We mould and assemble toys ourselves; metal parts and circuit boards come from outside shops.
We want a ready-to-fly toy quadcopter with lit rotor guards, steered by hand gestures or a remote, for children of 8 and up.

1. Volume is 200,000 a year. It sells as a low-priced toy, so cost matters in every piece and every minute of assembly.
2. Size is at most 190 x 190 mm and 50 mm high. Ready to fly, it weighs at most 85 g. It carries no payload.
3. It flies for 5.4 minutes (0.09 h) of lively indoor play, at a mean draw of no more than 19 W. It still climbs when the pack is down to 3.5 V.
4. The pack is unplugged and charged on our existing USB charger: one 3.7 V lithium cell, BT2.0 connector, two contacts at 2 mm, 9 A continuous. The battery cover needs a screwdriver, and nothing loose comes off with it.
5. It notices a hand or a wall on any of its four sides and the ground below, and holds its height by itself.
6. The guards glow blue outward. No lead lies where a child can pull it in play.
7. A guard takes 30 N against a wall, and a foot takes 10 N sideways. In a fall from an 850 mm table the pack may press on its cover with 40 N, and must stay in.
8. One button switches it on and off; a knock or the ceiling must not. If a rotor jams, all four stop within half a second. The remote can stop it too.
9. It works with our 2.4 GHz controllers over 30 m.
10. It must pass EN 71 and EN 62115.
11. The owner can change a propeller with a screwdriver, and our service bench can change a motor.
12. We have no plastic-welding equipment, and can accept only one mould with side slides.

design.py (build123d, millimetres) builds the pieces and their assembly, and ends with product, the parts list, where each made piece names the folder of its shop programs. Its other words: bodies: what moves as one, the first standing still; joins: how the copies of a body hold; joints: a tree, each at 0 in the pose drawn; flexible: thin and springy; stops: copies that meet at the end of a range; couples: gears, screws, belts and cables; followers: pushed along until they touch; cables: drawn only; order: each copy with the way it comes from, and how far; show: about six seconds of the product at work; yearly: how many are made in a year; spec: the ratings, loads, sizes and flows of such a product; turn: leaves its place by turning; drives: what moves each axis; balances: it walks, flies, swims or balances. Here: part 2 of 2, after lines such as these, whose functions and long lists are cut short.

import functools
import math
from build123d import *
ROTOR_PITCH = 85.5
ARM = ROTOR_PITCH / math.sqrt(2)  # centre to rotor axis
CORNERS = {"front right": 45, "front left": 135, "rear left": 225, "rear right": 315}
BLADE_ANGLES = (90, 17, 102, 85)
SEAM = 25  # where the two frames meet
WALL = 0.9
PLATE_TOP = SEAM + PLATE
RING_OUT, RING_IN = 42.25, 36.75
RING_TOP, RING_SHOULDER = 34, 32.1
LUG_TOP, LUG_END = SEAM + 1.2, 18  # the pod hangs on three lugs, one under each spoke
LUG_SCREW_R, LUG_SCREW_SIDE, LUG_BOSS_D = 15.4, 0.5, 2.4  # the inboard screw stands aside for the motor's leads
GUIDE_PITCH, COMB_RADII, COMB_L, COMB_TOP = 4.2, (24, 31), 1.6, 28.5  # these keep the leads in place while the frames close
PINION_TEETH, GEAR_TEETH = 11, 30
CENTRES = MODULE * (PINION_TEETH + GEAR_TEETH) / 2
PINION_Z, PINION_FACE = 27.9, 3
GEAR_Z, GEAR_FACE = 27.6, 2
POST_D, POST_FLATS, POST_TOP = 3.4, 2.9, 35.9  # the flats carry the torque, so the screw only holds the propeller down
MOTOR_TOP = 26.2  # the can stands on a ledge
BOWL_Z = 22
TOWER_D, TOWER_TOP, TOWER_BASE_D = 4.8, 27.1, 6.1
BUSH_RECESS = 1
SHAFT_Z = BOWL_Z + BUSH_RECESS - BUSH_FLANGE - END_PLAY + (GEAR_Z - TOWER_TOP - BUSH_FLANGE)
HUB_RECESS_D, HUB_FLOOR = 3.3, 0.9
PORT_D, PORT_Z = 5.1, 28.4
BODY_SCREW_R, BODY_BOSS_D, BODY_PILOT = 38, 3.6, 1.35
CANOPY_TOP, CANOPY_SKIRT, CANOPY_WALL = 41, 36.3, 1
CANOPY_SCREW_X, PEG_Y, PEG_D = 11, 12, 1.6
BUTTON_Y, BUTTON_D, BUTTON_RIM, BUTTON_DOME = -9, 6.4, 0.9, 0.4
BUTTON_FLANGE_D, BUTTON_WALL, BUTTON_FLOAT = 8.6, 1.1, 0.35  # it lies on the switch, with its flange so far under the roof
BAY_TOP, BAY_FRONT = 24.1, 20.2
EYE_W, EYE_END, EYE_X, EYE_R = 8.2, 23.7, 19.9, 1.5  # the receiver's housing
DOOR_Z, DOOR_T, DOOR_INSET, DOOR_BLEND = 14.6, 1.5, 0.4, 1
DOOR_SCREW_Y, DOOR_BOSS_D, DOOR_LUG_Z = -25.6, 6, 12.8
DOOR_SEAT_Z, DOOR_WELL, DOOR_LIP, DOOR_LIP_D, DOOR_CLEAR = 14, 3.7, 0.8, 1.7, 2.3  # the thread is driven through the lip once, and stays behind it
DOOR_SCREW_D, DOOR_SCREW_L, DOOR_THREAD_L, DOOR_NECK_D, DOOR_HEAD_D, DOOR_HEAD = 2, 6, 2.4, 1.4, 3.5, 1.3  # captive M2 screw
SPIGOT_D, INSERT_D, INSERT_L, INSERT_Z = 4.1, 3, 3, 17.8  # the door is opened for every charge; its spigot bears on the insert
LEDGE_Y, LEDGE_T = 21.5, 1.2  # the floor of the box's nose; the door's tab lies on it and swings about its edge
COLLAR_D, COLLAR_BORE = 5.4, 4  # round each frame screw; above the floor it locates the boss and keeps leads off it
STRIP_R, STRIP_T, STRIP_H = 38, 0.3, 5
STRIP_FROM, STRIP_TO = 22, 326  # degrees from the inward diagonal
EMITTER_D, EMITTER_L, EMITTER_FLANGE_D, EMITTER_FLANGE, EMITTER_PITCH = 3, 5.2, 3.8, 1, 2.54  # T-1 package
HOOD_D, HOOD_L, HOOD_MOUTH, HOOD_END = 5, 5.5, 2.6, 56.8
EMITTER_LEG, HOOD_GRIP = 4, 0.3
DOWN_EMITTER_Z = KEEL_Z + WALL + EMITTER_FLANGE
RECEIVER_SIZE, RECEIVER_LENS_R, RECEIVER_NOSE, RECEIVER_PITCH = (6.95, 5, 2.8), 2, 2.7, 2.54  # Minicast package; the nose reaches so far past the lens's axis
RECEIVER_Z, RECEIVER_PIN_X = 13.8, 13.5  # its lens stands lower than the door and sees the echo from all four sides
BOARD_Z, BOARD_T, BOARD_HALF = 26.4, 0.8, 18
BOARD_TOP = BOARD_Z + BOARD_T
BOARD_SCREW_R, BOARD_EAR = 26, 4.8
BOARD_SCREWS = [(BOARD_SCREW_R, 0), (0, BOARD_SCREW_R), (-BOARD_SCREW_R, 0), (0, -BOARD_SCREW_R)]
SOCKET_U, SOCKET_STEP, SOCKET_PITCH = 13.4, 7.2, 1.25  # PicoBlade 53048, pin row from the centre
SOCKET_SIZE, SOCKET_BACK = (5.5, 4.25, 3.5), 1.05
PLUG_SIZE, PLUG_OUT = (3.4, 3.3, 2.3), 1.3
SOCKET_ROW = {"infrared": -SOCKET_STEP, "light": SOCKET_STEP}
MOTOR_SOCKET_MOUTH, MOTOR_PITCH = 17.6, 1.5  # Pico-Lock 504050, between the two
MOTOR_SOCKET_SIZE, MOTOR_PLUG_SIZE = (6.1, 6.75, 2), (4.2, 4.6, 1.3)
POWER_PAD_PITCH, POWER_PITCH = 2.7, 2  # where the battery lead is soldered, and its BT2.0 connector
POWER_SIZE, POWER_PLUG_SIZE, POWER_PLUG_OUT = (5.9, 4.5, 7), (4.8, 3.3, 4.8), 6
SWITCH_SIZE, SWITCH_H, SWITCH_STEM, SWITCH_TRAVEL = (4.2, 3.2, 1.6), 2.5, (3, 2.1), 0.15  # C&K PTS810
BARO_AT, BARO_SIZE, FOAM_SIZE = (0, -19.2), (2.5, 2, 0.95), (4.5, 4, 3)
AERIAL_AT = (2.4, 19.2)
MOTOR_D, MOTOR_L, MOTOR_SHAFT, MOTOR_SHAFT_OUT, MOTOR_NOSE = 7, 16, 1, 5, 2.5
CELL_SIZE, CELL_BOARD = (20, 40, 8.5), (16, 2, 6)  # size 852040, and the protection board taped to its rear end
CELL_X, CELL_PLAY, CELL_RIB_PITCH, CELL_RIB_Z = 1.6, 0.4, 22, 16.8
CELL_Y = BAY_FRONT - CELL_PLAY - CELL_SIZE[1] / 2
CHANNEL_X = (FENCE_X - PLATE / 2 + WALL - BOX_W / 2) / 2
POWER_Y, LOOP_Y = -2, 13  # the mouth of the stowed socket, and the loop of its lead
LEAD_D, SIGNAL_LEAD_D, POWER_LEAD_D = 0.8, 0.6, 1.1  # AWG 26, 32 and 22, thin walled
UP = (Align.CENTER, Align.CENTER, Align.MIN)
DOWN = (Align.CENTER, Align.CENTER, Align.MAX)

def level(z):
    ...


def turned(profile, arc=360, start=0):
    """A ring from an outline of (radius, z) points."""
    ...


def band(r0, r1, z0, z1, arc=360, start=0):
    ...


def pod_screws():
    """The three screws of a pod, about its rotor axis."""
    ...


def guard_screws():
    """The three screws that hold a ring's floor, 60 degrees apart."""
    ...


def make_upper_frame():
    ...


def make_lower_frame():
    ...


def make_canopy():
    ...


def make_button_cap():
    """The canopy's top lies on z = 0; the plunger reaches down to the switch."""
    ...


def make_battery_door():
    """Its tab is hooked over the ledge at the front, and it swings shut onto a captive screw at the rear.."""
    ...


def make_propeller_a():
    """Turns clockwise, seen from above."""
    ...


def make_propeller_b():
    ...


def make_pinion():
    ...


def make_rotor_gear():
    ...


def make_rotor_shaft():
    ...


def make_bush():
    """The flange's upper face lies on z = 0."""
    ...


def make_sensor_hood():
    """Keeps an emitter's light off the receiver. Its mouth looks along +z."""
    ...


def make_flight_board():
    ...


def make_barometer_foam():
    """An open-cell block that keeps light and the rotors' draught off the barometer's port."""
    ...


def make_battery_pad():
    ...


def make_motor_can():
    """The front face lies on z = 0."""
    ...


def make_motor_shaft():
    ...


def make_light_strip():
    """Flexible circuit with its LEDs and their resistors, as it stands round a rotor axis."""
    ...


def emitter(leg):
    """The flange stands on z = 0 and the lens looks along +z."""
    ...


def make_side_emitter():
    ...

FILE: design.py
def make_down_emitter():
    return emitter(BOARD_TOP + 0.6 - DOWN_EMITTER_Z)


def make_receiver():
    """Drawn about its lens, which looks down; the leads are bent up to the board."""
    length, width, depth = RECEIVER_SIZE
    bend, z, top, t = RECEIVER_PIN_X - EYE_X, depth - 1.2, BOARD_TOP + 0.6 - RECEIVER_Z, 0.2
    root = RECEIVER_NOSE - length + 0.5
    with BuildPart() as lead:
        with BuildSketch(Plane.XZ):
            Polygon((root, z - t), (root, z + t), (bend + t, z + t), (bend + t, top), (bend - t, top), (bend - t, z - t), align=None)
            fillet(vertices().sort_by_distance((bend + t, z + t, 0))[0], 0.5)
            fillet(vertices().sort_by_distance((bend - t, z - t, 0))[0], 0.5 + 2 * t)
        extrude(amount=0.25, both=True)
    with BuildPart() as receiver:
        Sphere(RECEIVER_LENS_R)
        with Locations((RECEIVER_NOSE - length / 2, 0)):
            Box(length, width, depth, align=UP)
        with GridLocations(0, RECEIVER_PITCH, 1, 3):
            add(lead.part)
    return receiver.part


def make_lead_socket():
    """Its pins stand on the origin and its mouth looks along +x."""
    with BuildPart() as socket:
        with Locations((-SOCKET_BACK, 0)):
            Box(*SOCKET_SIZE, align=(Align.MIN, Align.CENTER, Align.MIN))
        with Locations((SOCKET_SIZE[0] - SOCKET_BACK, 0, SOCKET_SIZE[2] / 2)):
            Box(PLUG_SIZE[0] - 0.4, *PLUG_SIZE[1:], align=(Align.MAX, Align.CENTER, Align.CENTER), mode=Mode.SUBTRACT)
            Box(PLUG_SIZE[0] - 0.4, 1, SOCKET_SIZE[2] / 2, align=(Align.MAX, Align.CENTER, Align.MIN), mode=Mode.SUBTRACT)  # keyway
        with GridLocations(0, SOCKET_PITCH, 1, 2):
            Box(0.32, 0.32, BOARD_T + 1, align=DOWN)
    return socket.part


def make_lead_plug():
    """Drawn about the middle of its socket's mouth."""
    with BuildPart() as plug:
        Box(PLUG_SIZE[0] - 0.4, PLUG_SIZE[1] + 0.02, PLUG_SIZE[2] + 0.02, align=(Align.MAX, Align.CENTER, Align.CENTER))
        Box(PLUG_SIZE[0] - 0.4, 0.8, PLUG_SIZE[2] / 2 + 0.4, align=(Align.MAX, Align.CENTER, Align.MIN))  # key
        Box(PLUG_OUT, SOCKET_SIZE[1], PLUG_SIZE[2] + 0.8, align=(Align.MIN, Align.CENTER, Align.CENTER))
    return plug.part


def make_motor_socket():
    """It stands on z = 0, and its mouth lies on x = 0 and looks along +x."""
    with BuildPart() as socket:
        Box(*MOTOR_SOCKET_SIZE, align=(Align.MAX, Align.CENTER, Align.MIN))
        with Locations((0, 0, MOTOR_SOCKET_SIZE[2] / 2)):
            Box(*MOTOR_PLUG_SIZE, align=(Align.MAX, Align.CENTER, Align.CENTER), mode=Mode.SUBTRACT)
            Box(2, 2.85, MOTOR_SOCKET_SIZE[2] / 2, align=(Align.MAX, Align.CENTER, Align.MIN), mode=Mode.SUBTRACT)  # keyway
    return socket.part


def make_motor_plug():
    """Drawn about the middle of its socket's mouth."""
    with BuildPart() as plug:
        Box(MOTOR_PLUG_SIZE[0], MOTOR_PLUG_SIZE[1] + 0.02, MOTOR_PLUG_SIZE[2] + 0.02, align=(Align.MAX, Align.CENTER, Align.CENTER))
        Box(1.9, 2.65, MOTOR_SOCKET_SIZE[2] / 2 - 0.1, align=(Align.MAX, Align.CENTER, Align.MIN))  # key
        Box(PLUG_OUT, MOTOR_SOCKET_SIZE[1] - 1, MOTOR_SOCKET_SIZE[2] - 0.2, align=(Align.MIN, Align.CENTER, Align.CENTER))
    return plug.part


def make_power_socket():
    """Its mouth lies on z = 0 and looks down; the lead leaves at the top."""
    with BuildPart() as socket:
        Box(*POWER_SIZE, align=UP)
        Box(*POWER_PLUG_SIZE, align=UP, mode=Mode.SUBTRACT)
        Box(1.2, POWER_SIZE[1] / 2, POWER_PLUG_SIZE[2], align=(Align.CENTER, Align.MIN, Align.MIN), mode=Mode.SUBTRACT)  # keyway
    return socket.part


def make_power_plug():
    """Drawn about the middle of its socket's mouth."""
    with BuildPart() as plug:
        Box(POWER_PLUG_SIZE[0] + 0.02, POWER_PLUG_SIZE[1] + 0.02, POWER_PLUG_SIZE[2], align=UP)
        Box(1, POWER_PLUG_SIZE[1] / 2 + 0.4, POWER_PLUG_SIZE[2], align=(Align.CENTER, Align.MIN, Align.MIN))  # key
        Box(POWER_SIZE[0], POWER_SIZE[1], POWER_PLUG_OUT, align=DOWN)
        with Locations(*((0, side * POWER_SIZE[1] / 2, -POWER_PLUG_OUT * i / 4) for side in (-1, 1) for i in (1, 2, 3))):
            Box(POWER_SIZE[0], 0.6, 0.7, mode=Mode.SUBTRACT)  # grip
    return plug.part


def make_battery():
    with BuildPart() as cell:
        Box(*CELL_SIZE, align=DOWN)
        fillet(cell.edges().filter_by(Axis.Y), 1.5)
        chamfer(cell.faces().sort_by(Axis.Y)[-1].edges(), 0.4)
        with Locations((0, -CELL_SIZE[1] / 2, -CELL_SIZE[2] / 2)):
            Box(*CELL_BOARD, align=(Align.CENTER, Align.MAX, Align.CENTER))
        fillet(cell.faces().sort_by(Axis.Y)[0].edges(), 0.8)
    return cell.part


def make_barometer():
    with BuildPart() as sensor:
        Box(*BARO_SIZE, align=UP)
        with Locations((0.6, 0.4, BARO_SIZE[2])):
            Hole(0.15, 0.3)  # pressure port
    return sensor.part


def make_switch_body():
    with BuildPart() as body:
        Box(*SWITCH_SIZE, align=UP)
        with BuildSketch(level(SWITCH_SIZE[2])):
            SlotOverall(*(size + 0.1 for size in SWITCH_STEM))
        extrude(amount=-0.8, mode=Mode.SUBTRACT)
    return body.part


def make_switch_stem():
    with BuildPart() as stem:
        with BuildSketch(level(SWITCH_H)):
            SlotOverall(*SWITCH_STEM)
        extrude(amount=SWITCH_SIZE[2] - 0.8 + SWITCH_TRAVEL - SWITCH_H)
    return stem.part


def pan_screw(d, length, head_d, head_h, tip_d, tip_l):
    with BuildPart() as screw:
        add(turned([(0, -length), (tip_d / 2, -length), (d / 2, tip_l - length), (d / 2, 0), (head_d / 2, 0), (head_d / 2, 0.55 * head_h), (0.35 * head_d, head_h), (0, head_h)]))
        with BuildSketch(level(head_h)):  # cross recess
            Rectangle(0.6 * head_d, 0.14 * head_d)
            Rectangle(0.14 * head_d, 0.6 * head_d)
        extrude(amount=-0.65 * head_h, mode=Mode.SUBTRACT)
    return screw.part


def make_small_screw():
    return pan_screw(1.4, 4, 2.7, 1.16, 0.3, 1.12)


def make_body_screw():
    return pan_screw(1.7, 5, 3.2, 1.41, 0.3, 1.36)


def make_door_screw():
    with BuildPart() as screw:
        add(pan_screw(DOOR_SCREW_D, DOOR_SCREW_L, DOOR_HEAD_D, DOOR_HEAD, 1.5, 0.24))
        add(band(DOOR_NECK_D / 2, DOOR_SCREW_D, DOOR_THREAD_L - DOOR_SCREW_L, 0), mode=Mode.SUBTRACT)
    return screw.part


def make_door_insert():
    with BuildPart() as insert:
        add(band(DOOR_SCREW_D / 2, INSERT_D / 2, -INSERT_L, 0))
    return insert.part


# Places
QUARTERS = [Rot(0, 0, turn) for turn in CORNERS.values()]  # x runs out along a diagonal
ROTORS = [q * Pos(ARM, 0) for q in QUARTERS]
MOTORS = [q * Pos(ARM - CENTRES, 0) for q in QUARTERS]
SIDES = [Rot(0, 0, turn - 45) for turn in CORNERS.values()]  # x runs out along a bridge
BLADE_TURNS = [blade - corner for blade, corner in zip(BLADE_ANGLES, CORNERS.values())]
HANDS = ("B", "A", "B", "A")
RATIO = GEAR_TEETH / PINION_TEETH
PINION_TURNS = [180 / PINION_TEETH - (turn - 180) * RATIO for turn in BLADE_TURNS]
SOCKETS = [q * Pos(SOCKET_U, v, BOARD_TOP) for q in QUARTERS for v in SOCKET_ROW.values()]
PLUG_Z = BOARD_TOP + SOCKET_SIZE[2] / 2
PLUG_END = SOCKET_U + SOCKET_SIZE[0] - SOCKET_BACK + PLUG_OUT
HOOD_START = HOOD_END - HOOD_L
MOTOR_PLUG_Z = BOARD_TOP + MOTOR_SOCKET_SIZE[2] / 2
POWER_Z = DOOR_Z + POWER_SIZE[0] / 2
POWER = Plane((CHANNEL_X, POWER_Y, POWER_Z), x_dir=(0, 0, 1), z_dir=(0, 1, 0)).location  # the connector lies on edge in its channel


def point(place, x=0, y=0, z=0):
    return [round(v, 2) for v in (place * Pos(x, y, z)).position]


def way(place, at, heading):
    """A point of a cable and its direction there."""
    start = (place * Pos(at)).position
    direction = ((place * Pos(Vector(at) + Vector(heading))).position - start).normalized()
    return ["frame", [round(v, 2) for v in start], [round(v, 3) for v in direction]]


def motor_lead(quarter, side):
    """Turns under the can, rises in the slot and the duct, passes the pod's screw, and lies in the combs of the inboard spoke, one above the other."""
    u, v, rear = ARM - CENTRES, side * 0.7 * LEAD_D, MOTOR_TOP - MOTOR_L
    aside, z = LUG_BOSS_D / 2 - LUG_SCREW_SIDE + LEAD_D / 2 + 0.05, LUG_TOP + 1.3 - side * 0.45
    return [way(quarter, *p) for p in (
        ((u + 1.1, v, rear + 0.4), (0, 0, -1)), ((u - 1.5, v, rear - 2.2), (-1, 0, 0)), ((u - 4.1, v, rear + 0.4), (0, 0, 1)), ((u - 4.1, v, SEAM - 7.5), (0, 0, 1)),
        ((u - 4.6 - v, 0.6, SEAM - 0.9), (0, 0.15, 1)), ((ARM - LUG_SCREW_R + 1.3, aside, z), (-1, 0, 0)), ((ARM - LUG_END, aside, z), (-1, 0, 0)),
        *(((ARM - r, 0, z), (-1, 0, 0)) for r in (COMB_RADII[0] - COMB_L / 2, COMB_RADII[1] + COMB_L / 2)),
        ((MOTOR_SOCKET_MOUTH + PLUG_OUT, side * MOTOR_PITCH / 2, MOTOR_PLUG_Z), (-1, 0, 0)))]


def light_lead(quarter, side):
    a, r = math.radians(STRIP_FROM), STRIP_R + STRIP_T / 2
    v, z = SOCKET_ROW["light"] + side * SOCKET_PITCH / 2, PLUG_Z - 0.4 + side
    return [way(quarter, *p) for p in (
        ((PLUG_END, v, PLUG_Z), (1, 0, 0)), ((PLUG_END + 3.2 - side * 0.4, v + 3.3, z), (0.35, 1, 0)), ((ARM - r * math.cos(a), r * math.sin(a), z), (math.sin(a), math.cos(a), 0)))]


def emitter_lead(quarter, bridge, side):
    """Runs out under the bridge, held between the screw's collar and a tab, to a leg of the emitter."""
    v, z = SOCKET_ROW["infrared"] + side * SOCKET_PITCH / 2, PLATE_TOP + 1.8 + side * 0.4
    return [way(quarter, (PLUG_END, v, PLUG_Z), (1, 0, 0)), way(quarter, (PLUG_END + 2.9 + side * 0.25, v - 3.2, z + 0.8), (0.2, -1, -0.2)),
            way(bridge, (BOARD_SCREW_R + 4, 4.2, z), (1, -0.25, 0)), way(bridge, (BODY_SCREW_R, COLLAR_D / 2 + SIGNAL_LEAD_D, z), (1, 0, 0)),
            way(bridge, (HOOD_START - EMITTER_FLANGE - EMITTER_LEG, side * EMITTER_PITCH / 2, PORT_Z), (1, -0.3, 0))]


def socket_lead(side):
    """Hangs from the board and is stowed in a loop; drawn out, it holds the socket 20 clear of the bay."""
    x, r = CHANNEL_X + side * POWER_PAD_PITCH / 2, 3.2 * POWER_LEAD_D
    high = BOARD_Z - r
    return [way(Location(), *p) for p in (
        ((x, 0, BOARD_Z), (0, 0, -1)), ((x, r, high), (0, 1, 0)), ((x, LOOP_Y, high), (0, 1, 0)), ((x, LOOP_Y + r, high - r), (0, 0, -1)), ((x, LOOP_Y, high - 2 * r), (0, -1, 0)),
        ((CHANNEL_X, POWER_Y + POWER_SIZE[2], POWER_Z + side * POWER_PITCH / 2), (0, -1, 0)))]


def cell_lead(side):
    """From the plug round the end of the fence to the protection board."""
    z, end = POWER_Z + side * POWER_PITCH / 2, CELL_Y - (CELL_SIZE[1] + CELL_BOARD[1]) / 2
    return [way(Location(), *p) for p in (
        ((CHANNEL_X, POWER_Y - POWER_PLUG_OUT, z), (0, -1, 0)), ((CHANNEL_X, end + 4, z + 1.5), (0, -1, 0)), ((CHANNEL_X + 4, end, z + 2), (1, 0, 0)), ((CELL_X - CELL_BOARD[0] / 2, end, z + 2), (1, 0, 0)))]


def aerial():
    """A quarter wave of wire under the front bridge, held between the screw's collar and a tab."""
    x, y = AERIAL_AT
    past, z = COLLAR_D / 2 + SIGNAL_LEAD_D, PLATE_TOP + 1.8
    return [way(Location(), *p) for p in (((x, y, BOARD_TOP), (0, 0, 1)), ((x + 0.3, y + 2.4, BOARD_TOP + 2.4), (0.1, 1, 0)), ((past, BODY_SCREW_R - 3, z), (0, 1, 0)), ((past, y + 28.5, z), (0, 1, 0)))]


def copies(name, count, first=1):
    return [f"{name}-{i}" for i in range(first, first + count)]


if __name__ == "__main__":
    can, motor_shaft, pinion, gear, shaft, bush = make_motor_can(), make_motor_shaft(), make_pinion(), make_rotor_gear(), make_rotor_shaft(), make_bush()
    propeller_a, propeller_b, small_screw, body_screw = make_propeller_a(), make_propeller_b(), make_small_screw(), make_body_screw()
    strip, hood, side_emitter, socket, plug = make_light_strip(), make_sensor_hood(), make_side_emitter(), make_lead_socket(), make_lead_plug()
    motor_socket, motor_plug = make_motor_socket(), make_motor_plug()
    spun = [place * Rot(0, 0, turn) for place, turn in zip(ROTORS, BLADE_TURNS)]
    over, outward = Rot(180, 0, 0), Rot(0, 90, 0)
    assembly = Compound(children=[
        Location() * make_lower_frame(),  # Lower frame-1
        Location() * make_upper_frame(),  # Upper frame-1
        Location() * make_canopy(),  # Canopy-1
        Pos(0, BUTTON_Y, CANOPY_TOP) * make_button_cap(),  # Button cap-1
        Location() * make_battery_door(),  # Battery door-1
        *[place * propeller_a for place in spun[1::2]],  # Propeller A
        *[place * propeller_b for place in spun[::2]],  # Propeller B
        *[place * Pos(0, 0, GEAR_Z) * gear for place in spun],  # Rotor gear
        *[place * Pos(0, 0, SHAFT_Z) * shaft for place in spun],  # Rotor shaft
        *[place * Pos(0, 0, BOWL_Z + BUSH_RECESS) * bush for place in ROTORS],  # Bush
        *[place * Pos(0, 0, TOWER_TOP) * over * bush for place in ROTORS],  # Bush
        *[place * Pos(0, 0, PINION_Z) * Rot(0, 0, turn) * pinion for place, turn in zip(MOTORS, PINION_TURNS)],  # Pinion
        *[place * Pos(0, 0, MOTOR_TOP) * can for place in MOTORS[1::2]],  # Motor A can
        *[place * Pos(0, 0, MOTOR_TOP) * can for place in MOTORS[::2]],  # Motor B can
        *[place * Pos(0, 0, MOTOR_TOP) * motor_shaft for place in MOTORS[1::2]],  # Motor A shaft
        *[place * Pos(0, 0, MOTOR_TOP) * motor_shaft for place in MOTORS[::2]],  # Motor B shaft
        *[place * Pos(0, 0, PLATE_TOP) * strip for place in ROTORS],  # LED strip
        *[place * Pos(HOOD_START, 0, PORT_Z) * outward * hood for place in SIDES],  # Sensor hood
        *[place * Pos(HOOD_START - EMITTER_FLANGE, 0, PORT_Z) * outward * side_emitter for place in SIDES],  # Side emitter
        Pos(-EYE_X, 0, DOWN_EMITTER_Z) * over * make_down_emitter(),  # Down emitter-1
        Pos(EYE_X, 0, RECEIVER_Z) * make_receiver(),  # Infrared receiver-1
        Pos(0, 0, BOARD_Z) * make_flight_board(),  # Flight board-1
        *[place * socket for place in SOCKETS],  # Lead socket
        *[place * Pos(SOCKET_SIZE[0] - SOCKET_BACK, 0, SOCKET_SIZE[2] / 2) * plug for place in SOCKETS],  # Lead plug
        *[place * Pos(MOTOR_SOCKET_MOUTH, 0, BOARD_TOP) * motor_socket for place in QUARTERS],  # Motor socket
        *[place * Pos(MOTOR_SOCKET_MOUTH, 0, MOTOR_PLUG_Z) * motor_plug for place in QUARTERS],  # Motor plug
        POWER * make_power_socket(),  # Battery socket-1
        POWER * make_power_plug(),  # Battery plug-1
        Pos(0, BUTTON_Y, BOARD_TOP) * make_switch_body(),  # Power switch-1
        Pos(0, BUTTON_Y, BOARD_TOP) * make_switch_stem(),  # Switch stem-1
        Pos(*BARO_AT, BOARD_TOP) * make_barometer(),  # Barometer-1
        Pos(*BARO_AT, BOARD_TOP + BARO_SIZE[2]) * make_barometer_foam(),  # Barometer foam-1
        Pos(CELL_X, CELL_Y, BAY_TOP) * make_battery(),  # Battery-1
        Pos(CELL_X, CELL_Y, DOOR_Z) * make_battery_pad(),  # Battery pad-1
        *[place * Pos(0, 0, POST_TOP + HUB_FLOOR) * small_screw for place in spun],  # Propeller screw
        *[Pos(x, y, BOARD_TOP) * small_screw for x, y in BOARD_SCREWS],  # Board screw
        *[Pos(x, 0, RING_TOP - WALL) * over * small_screw for x in (CANOPY_SCREW_X, -CANOPY_SCREW_X)],  # Canopy screw
        *[place * Pos(BODY_SCREW_R, 0, SEAM) * over * body_screw for place in SIDES],  # Frame screw
        *[rotor * place * Pos(0, 0, SEAM) * over * small_screw for rotor in ROTORS for place in pod_screws()],  # Pod screw

        *[rotor * place * Pos(0, 0, SEAM) * over * small_screw for rotor in ROTORS for place in guard_screws()],  # Guard screw
        Pos(0, DOOR_SCREW_Y, INSERT_Z) * over * make_door_insert(),  # Door insert-1
        Pos(0, DOOR_SCREW_Y, DOOR_SEAT_Z) * over * make_door_screw(),  # Door screw-1
    ])

BLUE = "#12b4ea plastic"
MOTOR = "coreless motor 7 x 16, shaft 1, 3.7 V, 60000 rpm, 0.45 ohm, {} leads"
SWITCH = "tactile switch 4.2 x 3.2 x 2.5, surface mount, 4 N"
ABOVE, BELOW = [0, 0, 1], [0, 0, -1]
LEAD_COLOURS = {"A": ("white", "black"), "B": ("red", "blue")}
DRIVES = [(name, i + 1, f"{HANDS[i]}-{i // 2 + 1}", f"Motor {HANDS[i]} can-{i // 2 + 1}", f"Motor {HANDS[i]} shaft-{i // 2 + 1}") for i, name in enumerate(CORNERS)]
SENSE = {name: 1 if hand == "B" else -1 for name, hand in zip(CORNERS, HANDS)}

product = {
    "name": "Ring-guard LED toy quadcopter",
    "yearly": 200000,
    "pieces": {
        "Upper frame": {"folder": "upper_frame", "material": "PP", "finish": BLUE},  # translucent
        "Lower frame": {"folder": "lower_frame", "material": "PP", "finish": BLUE},
        "Canopy": {"folder": "canopy", "material": "ABS", "finish": BLUE},
        "Button cap": {"folder": "button_cap", "material": "ABS", "finish": "black plastic"},
        "Battery door": {"folder": "battery_door", "material": "PC", "finish": BLUE},
        "Propeller A": {"folder": "propeller_a", "material": "PP", "finish": "#26272a plastic"},
        "Propeller B": {"folder": "propeller_b", "material": "PP", "finish": "#26272a plastic"},
        "Rotor gear": {"folder": "rotor_gear", "material": "PA6", "finish": "white plastic"},
        "Pinion": {"folder": "pinion", "material": "acetal (POM)", "finish": "white plastic"},
        "Rotor shaft": {"folder": "rotor_shaft", "material": "bolt steel 23MnB4", "finish": "nickel"},
        "Bush": {"folder": "bush", "material": "brass C360", "finish": "brass"},
        "Sensor hood": {"folder": "sensor_hood", "material": "TPE", "finish": "black rubber"},
        "Flight board": {"folder": "flight_board", "material": "FR4", "finish": "green"},
        "Barometer foam": {"folder": "barometer_foam", "material": "foam", "finish": "black rubber"},
        "Battery pad": {"folder": "battery_pad", "material": "foam", "finish": "black rubber"},
        **{f"Motor {hand} can": {"bought": MOTOR.format(" and ".join(colours)), "material": "steel, nickel plated", "finish": "nickel", "grams": 2.5} for hand, colours in LEAD_COLOURS.items()},
        **{f"Motor {hand} shaft": {"bought": MOTOR.format(" and ".join(colours)), "material": "stainless steel", "finish": "steel", "grams": 0.15} for hand, colours in LEAD_COLOURS.items()},
        "LED strip": {"bought": "flexible LED strip 5 mm, eight blue 2835 LEDs with resistors, 3.7 V 0.2 W", "material": "polyimide and copper", "finish": "white plastic", "grams": 0.8, "flexible": True},
        "Side emitter": {"bought": "infrared emitter 3 mm, 940 nm, 20 mA, dark lens", "material": "epoxy", "finish": "#1a1016 plastic", "grams": 0.1},
        "Down emitter": {"bought": "infrared emitter 3 mm, 940 nm, 20 mA, dark lens", "material": "epoxy", "finish": "#1a1016 plastic", "grams": 0.1},
        "Infrared receiver": {"bought": "infrared receiver TSOP38438, 38 kHz, three leads at 2.54 bent square, 3 V", "material": "epoxy", "finish": "black plastic", "grams": 0.3},
        "Lead socket": {"bought": "PicoBlade header 53048, 2 ways, 1.25 mm, right angle", "material": "PA66", "finish": "#efe9d8 plastic", "grams": 0.08},
        "Lead plug": {"bought": "PicoBlade crimp plug 51021, 2 ways, 1.25 mm", "material": "PA66", "finish": "white plastic", "grams": 0.05},
        "Motor socket": {"bought": "Pico-Lock header 504050, 2 ways, 1.5 mm, right angle, 3 A", "material": "PA66", "finish": "black plastic", "grams": 0.12},
        "Motor plug": {"bought": "Pico-Lock crimp plug 504051, 2 ways, 1.5 mm, 3 A", "material": "PA66", "finish": "black plastic", "grams": 0.06},
        "Battery socket": {"bought": "BT2.0 socket on a 35 mm lead, 2 ways, 9 A, 15 A in bursts", "material": "PA66", "finish": "#efe9d8 plastic", "grams": 0.5},
        "Battery plug": {"bought": "BT2.0 battery plug, 2 ways, 9 A, 15 A in bursts", "material": "PA66", "finish": "white plastic", "grams": 0.25},
        "Barometer": {"bought": "barometric pressure sensor BMP280, LGA 2.5 x 2", "material": "steel lid on laminate", "finish": "steel", "grams": 0.02},
        "Power switch": {"bought": SWITCH, "material": "PA66 and steel", "finish": "steel", "grams": 0.07},
        "Switch stem": {"bought": SWITCH, "material": "PA66", "finish": "black plastic", "grams": 0.01},
        "Battery": {"bought": "lithium polymer flight cell 852040, 8.5 x 20 x 42, 3.7 V, 550 mAh, 25 C, with protection board (13 A cut-off) and thermistor", "material": "cell in aluminium foil", "finish": "aluminium", "grams": 14},
        **{name: {"bought": "TAPPING 1.4x4", "finish": "nickel"} for name in ("Propeller screw", "Board screw", "Canopy screw", "Pod screw", "Guard screw")},
        "Frame screw": {"bought": "TAPPING 1.7x5", "finish": "nickel"},
        "Door insert": {"bought": "INSERT M2x3", "finish": "brass"},
        "Door screw": {"bought": "captive pan head screw M2 x 6, cross recess, waisted shank", "material": "steel", "finish": "nickel", "grams": 0.17,  # with a nylon locking patch
                       "threads": [{"male": True, "d": DOOR_SCREW_D, "pitch": 0.4, "from": [0, 0, DOOR_THREAD_L - DOOR_SCREW_L], "to": [0, 0, -DOOR_SCREW_L]}]},
    },
    "bodies": {
        "frame": ["Lower frame-1", "Upper frame-1"],
        **{f"{name} rotor": [f"Rotor shaft-{n}", f"Rotor gear-{n}", f"Propeller {propeller}", f"Propeller screw-{n}"] for name, n, propeller, _, _ in DRIVES},
        **{f"{name} armature": [armature, f"Pinion-{n}"] for name, n, _, _, armature in DRIVES},
        "button": ["Button cap-1"],
        "switch stem": ["Switch stem-1"],
    },
    "joins": [
        ["Door insert-1", "Lower frame-1", "press"],  # knurled and set with heat
        *([bush, "Lower frame-1", "press"] for bush in copies("Bush", 8)),
        *([can, "Lower frame-1", "press"] for _, _, _, can, _ in DRIVES),
        *([f"Pinion-{n}", armature, "press"] for _, n, _, _, armature in DRIVES),
        *([f"Rotor gear-{n}", f"Rotor shaft-{n}", "press"] for n in range(1, 5)),  # on a knurl; to change a motor, a pin through the screw's pilot pushes the shaft out
        *([f"Side emitter-{n}", f"Sensor hood-{n}", "press"] for n in range(1, 5)),
        *([part, "Flight board-1", "solder"] for part in [*copies("Lead socket", 8), *copies("Motor socket", 4), "Power switch-1", "Barometer-1", "Down emitter-1", "Infrared receiver-1"]),
        *([f"Lead plug-{n}", f"Lead socket-{n}", "press"] for n in range(1, 9)),  # plugs with a friction lock
        *([f"Motor plug-{n}", f"Motor socket-{n}", "press"] for n in range(1, 5)),  # their side latches are not drawn
        ["Battery plug-1", "Battery socket-1", "press"],  # plugged by hand, and held by its contact springs
        ["Barometer foam-1", "Barometer-1", "glue"],  # a dab beside the port
        ["Battery pad-1", "Battery door-1", "glue"],
    ],
    "joints": [
        *({"name": f"{name} rotor", "type": "hinge", "on": "frame", "moves": f"{name} rotor", "at": point(place, z=GEAR_Z), "axis": ABOVE} for name, place in zip(CORNERS, ROTORS)),
        *({"name": f"{name} motor", "type": "hinge", "on": "frame", "moves": f"{name} armature", "at": point(place, z=MOTOR_TOP), "axis": ABOVE} for name, place in zip(CORNERS, MOTORS)),
        # A hard push goes on past the click, as the board gives, until the blade lands on the plinth
        {"name": "button", "type": "slide", "on": "frame", "moves": "button", "at": [0, BUTTON_Y, CANOPY_TOP], "axis": ABOVE, "range": [-SWITCH_TRAVEL, BUTTON_FLOAT]},
        {"name": "switch", "type": "slide", "on": "frame", "moves": "switch stem", "at": [0, BUTTON_Y, BOARD_TOP + SWITCH_H], "axis": ABOVE, "range": [-SWITCH_TRAVEL, 0]},
    ],
    "couples": [{"follows": f"{name} motor", "drive": f"{name} rotor", "ratio": -RATIO, "between": [f"Pinion-{n}", f"Rotor gear-{n}"]} for name, n, _, _, _ in DRIVES],
    "stops": [{"joint": "button", "at": BUTTON_FLOAT, "between": ["Button cap-1", "Canopy-1"]}],
    "followers": [{"joint": "switch", "between": ["Switch stem-1", "Button cap-1"], "toward": 1}],
    # An ampere gives 1.25 mN m through 30:11, after losses. Rated: 1.45 A, or 0.95 W in the winding. Peak: the board's limit of 2.5 A.
    # In hover a rotor takes 1.78 mN m and 1.4 A at 9,400 rpm. With 0.1 ohm in the cell and its plug and 0.08 in each transistor, shunt and lead,
    # full throttle gives 12,000 rpm and 1.6 times the weight at 4.2 V, 11,000 rpm and 1.4 times at 3.7 V, and 1.3 times at 3.5 V.
    "drives": [{"joint": f"{name} rotor", "by": [can, armature], "rated": 0.0018, "peak": 0.0031, "speed": 70000} for name, _, _, can, armature in DRIVES],
    "balances": True,
    # VBAT, 3.7 V from the cell through the lead at J9: 4.4 A in hover, 8.1 A at full thrust, 10.3 A with all four motors at their limit. The cell's protection board is the fuse.
    #   Motors: low-side transistors Q1 to Q4 with flyback diodes; 3 A sockets J1 to J4; leads in the inboard spokes.
    #   Each transistor has a shunt, R16 to R19, which the processor reads in every pulse: it holds a motor to 2.5 A, and stops all four if one stays blocked for 0.3 s.
    #   LED strips, 55 mA each: transistor Q5; sockets J5 to J8; leads under the deck.
    # +3V0, 80 mA, from regulator U5: processor U1, inertial sensor U2, barometer U3, radio U4 with its wire aerial, infrared receiver U6.
    #   Side emitters D6 to D9, 10 mA each in turn, from the processor: a socket each; leads under the bridges. The down emitter D5 stands on the board.
    # Power: switch SW1, which carries 0.15 mA, enables U5, and after a press of 1 s the processor keeps it enabled. Off, +3V0 is dead, pull-downs hold all gates low, and the board draws under 5 uA.
    # Stop: a radio command takes the gates low. A press of 1 s switches off, and a shorter knock does nothing. Should the processor hang, its watchdog resets it,
    # and so does Q6 after a press of about 4 s; in reset the gates fall and U5 is let go. There are no brakes or encoders.
    "cables": [
        *({"d": LEAD_D, "finish": f"{colour} plastic", "through": motor_lead(q, side)} for q, hand in zip(QUARTERS, HANDS) for side, colour in zip((-1, 1), LEAD_COLOURS[hand])),
        *({"d": SIGNAL_LEAD_D, "finish": f"{colour} plastic", "through": light_lead(q, side)} for q in QUARTERS for side, colour in ((-1, "red"), (1, "black"))),
        *({"d": SIGNAL_LEAD_D, "finish": f"{colour} plastic", "through": emitter_lead(q, bridge, side)} for q, bridge in zip(QUARTERS, SIDES) for side, colour in ((-1, "black"), (1, "yellow"))),
        *({"d": POWER_LEAD_D, "finish": f"{colour} plastic", "through": lead(side)} for lead in (socket_lead, cell_lead) for side, colour in ((-1, "red"), (1, "black"))),
        {"d": SIGNAL_LEAD_D, "finish": "white plastic", "through": aerial()},
    ],
    "order": [
        {"put": ["Lower frame-1"]},
        {"put": ["Door insert-1"], "from": BELOW, "travel": 18},
        {"put": copies("Bush", 4), "from": BELOW, "travel": 25},
        {"put": copies("Bush", 4, 5), "from": ABOVE, "travel": 6},
        *(step for name, n, _, can, armature in DRIVES for step in (
            {"group": f"{name} motor", "steps": [{"put": [can, armature]}, {"put": [f"Pinion-{n}"], "from": ABOVE, "travel": 5}]},
            {"put": [f"@{name} motor"], "from": ABOVE, "travel": 22})),
        {"put": copies("Rotor shaft", 4), "from": BELOW, "travel": 33},
        {"put": copies("Rotor gear", 4), "from": ABOVE, "travel": 16},
        {"group": "board", "steps": [  # the switch and the barometer are reflowed with the board's other parts
            {"put": ["Flight board-1"]},
            {"put": ["Power switch-1", "Switch stem-1"], "from": ABOVE, "travel": 5},
            {"put": [*copies("Lead socket", 8), *copies("Motor socket", 4), "Barometer-1"], "from": ABOVE, "travel": 6},
            {"put": ["Barometer foam-1"], "from": ABOVE, "travel": 6},
            {"put": ["Down emitter-1"], "from": BELOW, "travel": 6}]},
        {"put": ["@board"], "from": ABOVE, "travel": 18},
        {"put": copies("Board screw", 4), "from": ABOVE, "travel": 10},
        {"put": ["Infrared receiver-1"], "from": BELOW, "travel": 18},  # held against its shelf, and soldered from above
        {"put": copies("LED strip", 4), "from": ABOVE, "travel": 8},
        *(step for n in range(1, 5) for step in (
            {"group": f"sensor {n}", "steps": [{"put": [f"Sensor hood-{n}"]}, {"put": [f"Side emitter-{n}"], "from": point(SIDES[n - 1], -1), "travel": 6}]},
            {"put": [f"@sensor {n}"], "from": ABOVE, "travel": 8})),
        *({"put": [*copies("Lead plug", 2, 2 * i + 1), f"Motor plug-{i + 1}"], "path": [point(q, 4.4), [0, 0, 8]]} for i, q in enumerate(QUARTERS)),
        {"group": "top", "steps": [{"put": ["Upper frame-1"]}, {"put": ["Button cap-1"], "from": ABOVE, "travel": 6}, {"put": ["Canopy-1"], "from": ABOVE, "travel": 10},
                                   {"put": copies("Canopy screw", 2), "from": BELOW, "travel": 14}]},
        {"put": ["@top"], "from": ABOVE, "travel": 12},
        {"put": copies("Frame screw", 4), "from": BELOW, "travel": 32},
        {"put": copies("Pod screw", 12) + copies("Guard screw", 12), "from": BELOW, "travel": 32},
        {"put": copies("Propeller A", 2) + copies("Propeller B", 2), "from": ABOVE, "travel": 14},
        {"put": copies("Propeller screw", 4), "from": ABOVE, "travel": 10},
        {"group": "connector", "steps": [{"put": ["Battery socket-1"]}, {"put": ["Battery plug-1"], "from": [0, -1, 0], "travel": 6}]},  # the socket hangs out of the bay on the board's lead
        {"put": ["@connector", "Battery-1"], "from": BELOW, "travel": 20},
        {"group": "door", "steps": [{"put": ["Battery door-1"]}, {"put": ["Battery pad-1"], "from": ABOVE, "travel": 4}]},
        {"put": ["@door"], "turn": {"at": [0, LEDGE_Y, DOOR_Z], "axis": [1, 0, 0], "angle": 12}, "path": [[0, -2.4, -0.5], [0, 0, -18]]},
        {"put": ["Door screw-1"], "from": BELOW, "travel": 20},  # through the lip, and on into the insert
    ],
    "show": [
        {"move": {"button": -SWITCH_TRAVEL}, "seconds": 1},
        {"move": {"button": 0}, "seconds": 0.3},
        {"light": True, "seconds": 0.5},
        {"move": {f"{name} rotor": 360 * sense for name, sense in SENSE.items()}, "seconds": 1.5},
        {"move": {f"{name} rotor": 2160 * sense for name, sense in SENSE.items()}, "seconds": 3, "steady": True},
    ],
    "spec": {"size": [170, 170, 42.3], "grams": 70, "volts": 3.7, "watts": 19, "run_hours": 0.09,
             "loads": [{"on": "Upper frame-1", "newtons": 30, "way": [-1, 0, 0], "at": [ROTOR_PITCH / 2 + RING_OUT, ROTOR_PITCH / 2, PORT_Z]},  # a guard meets a wall
                       {"on": "Lower frame-1", "newtons": 10, "way": [1, 1, 0], "at": point(MOTORS[0], z=1)},  # a foot is knocked
                       {"on": "Battery door-1", "newtons": 40, "way": BELOW, "at": [CELL_X, CELL_Y, DOOR_Z]}]},  # the cell at 300 g in a fall
}
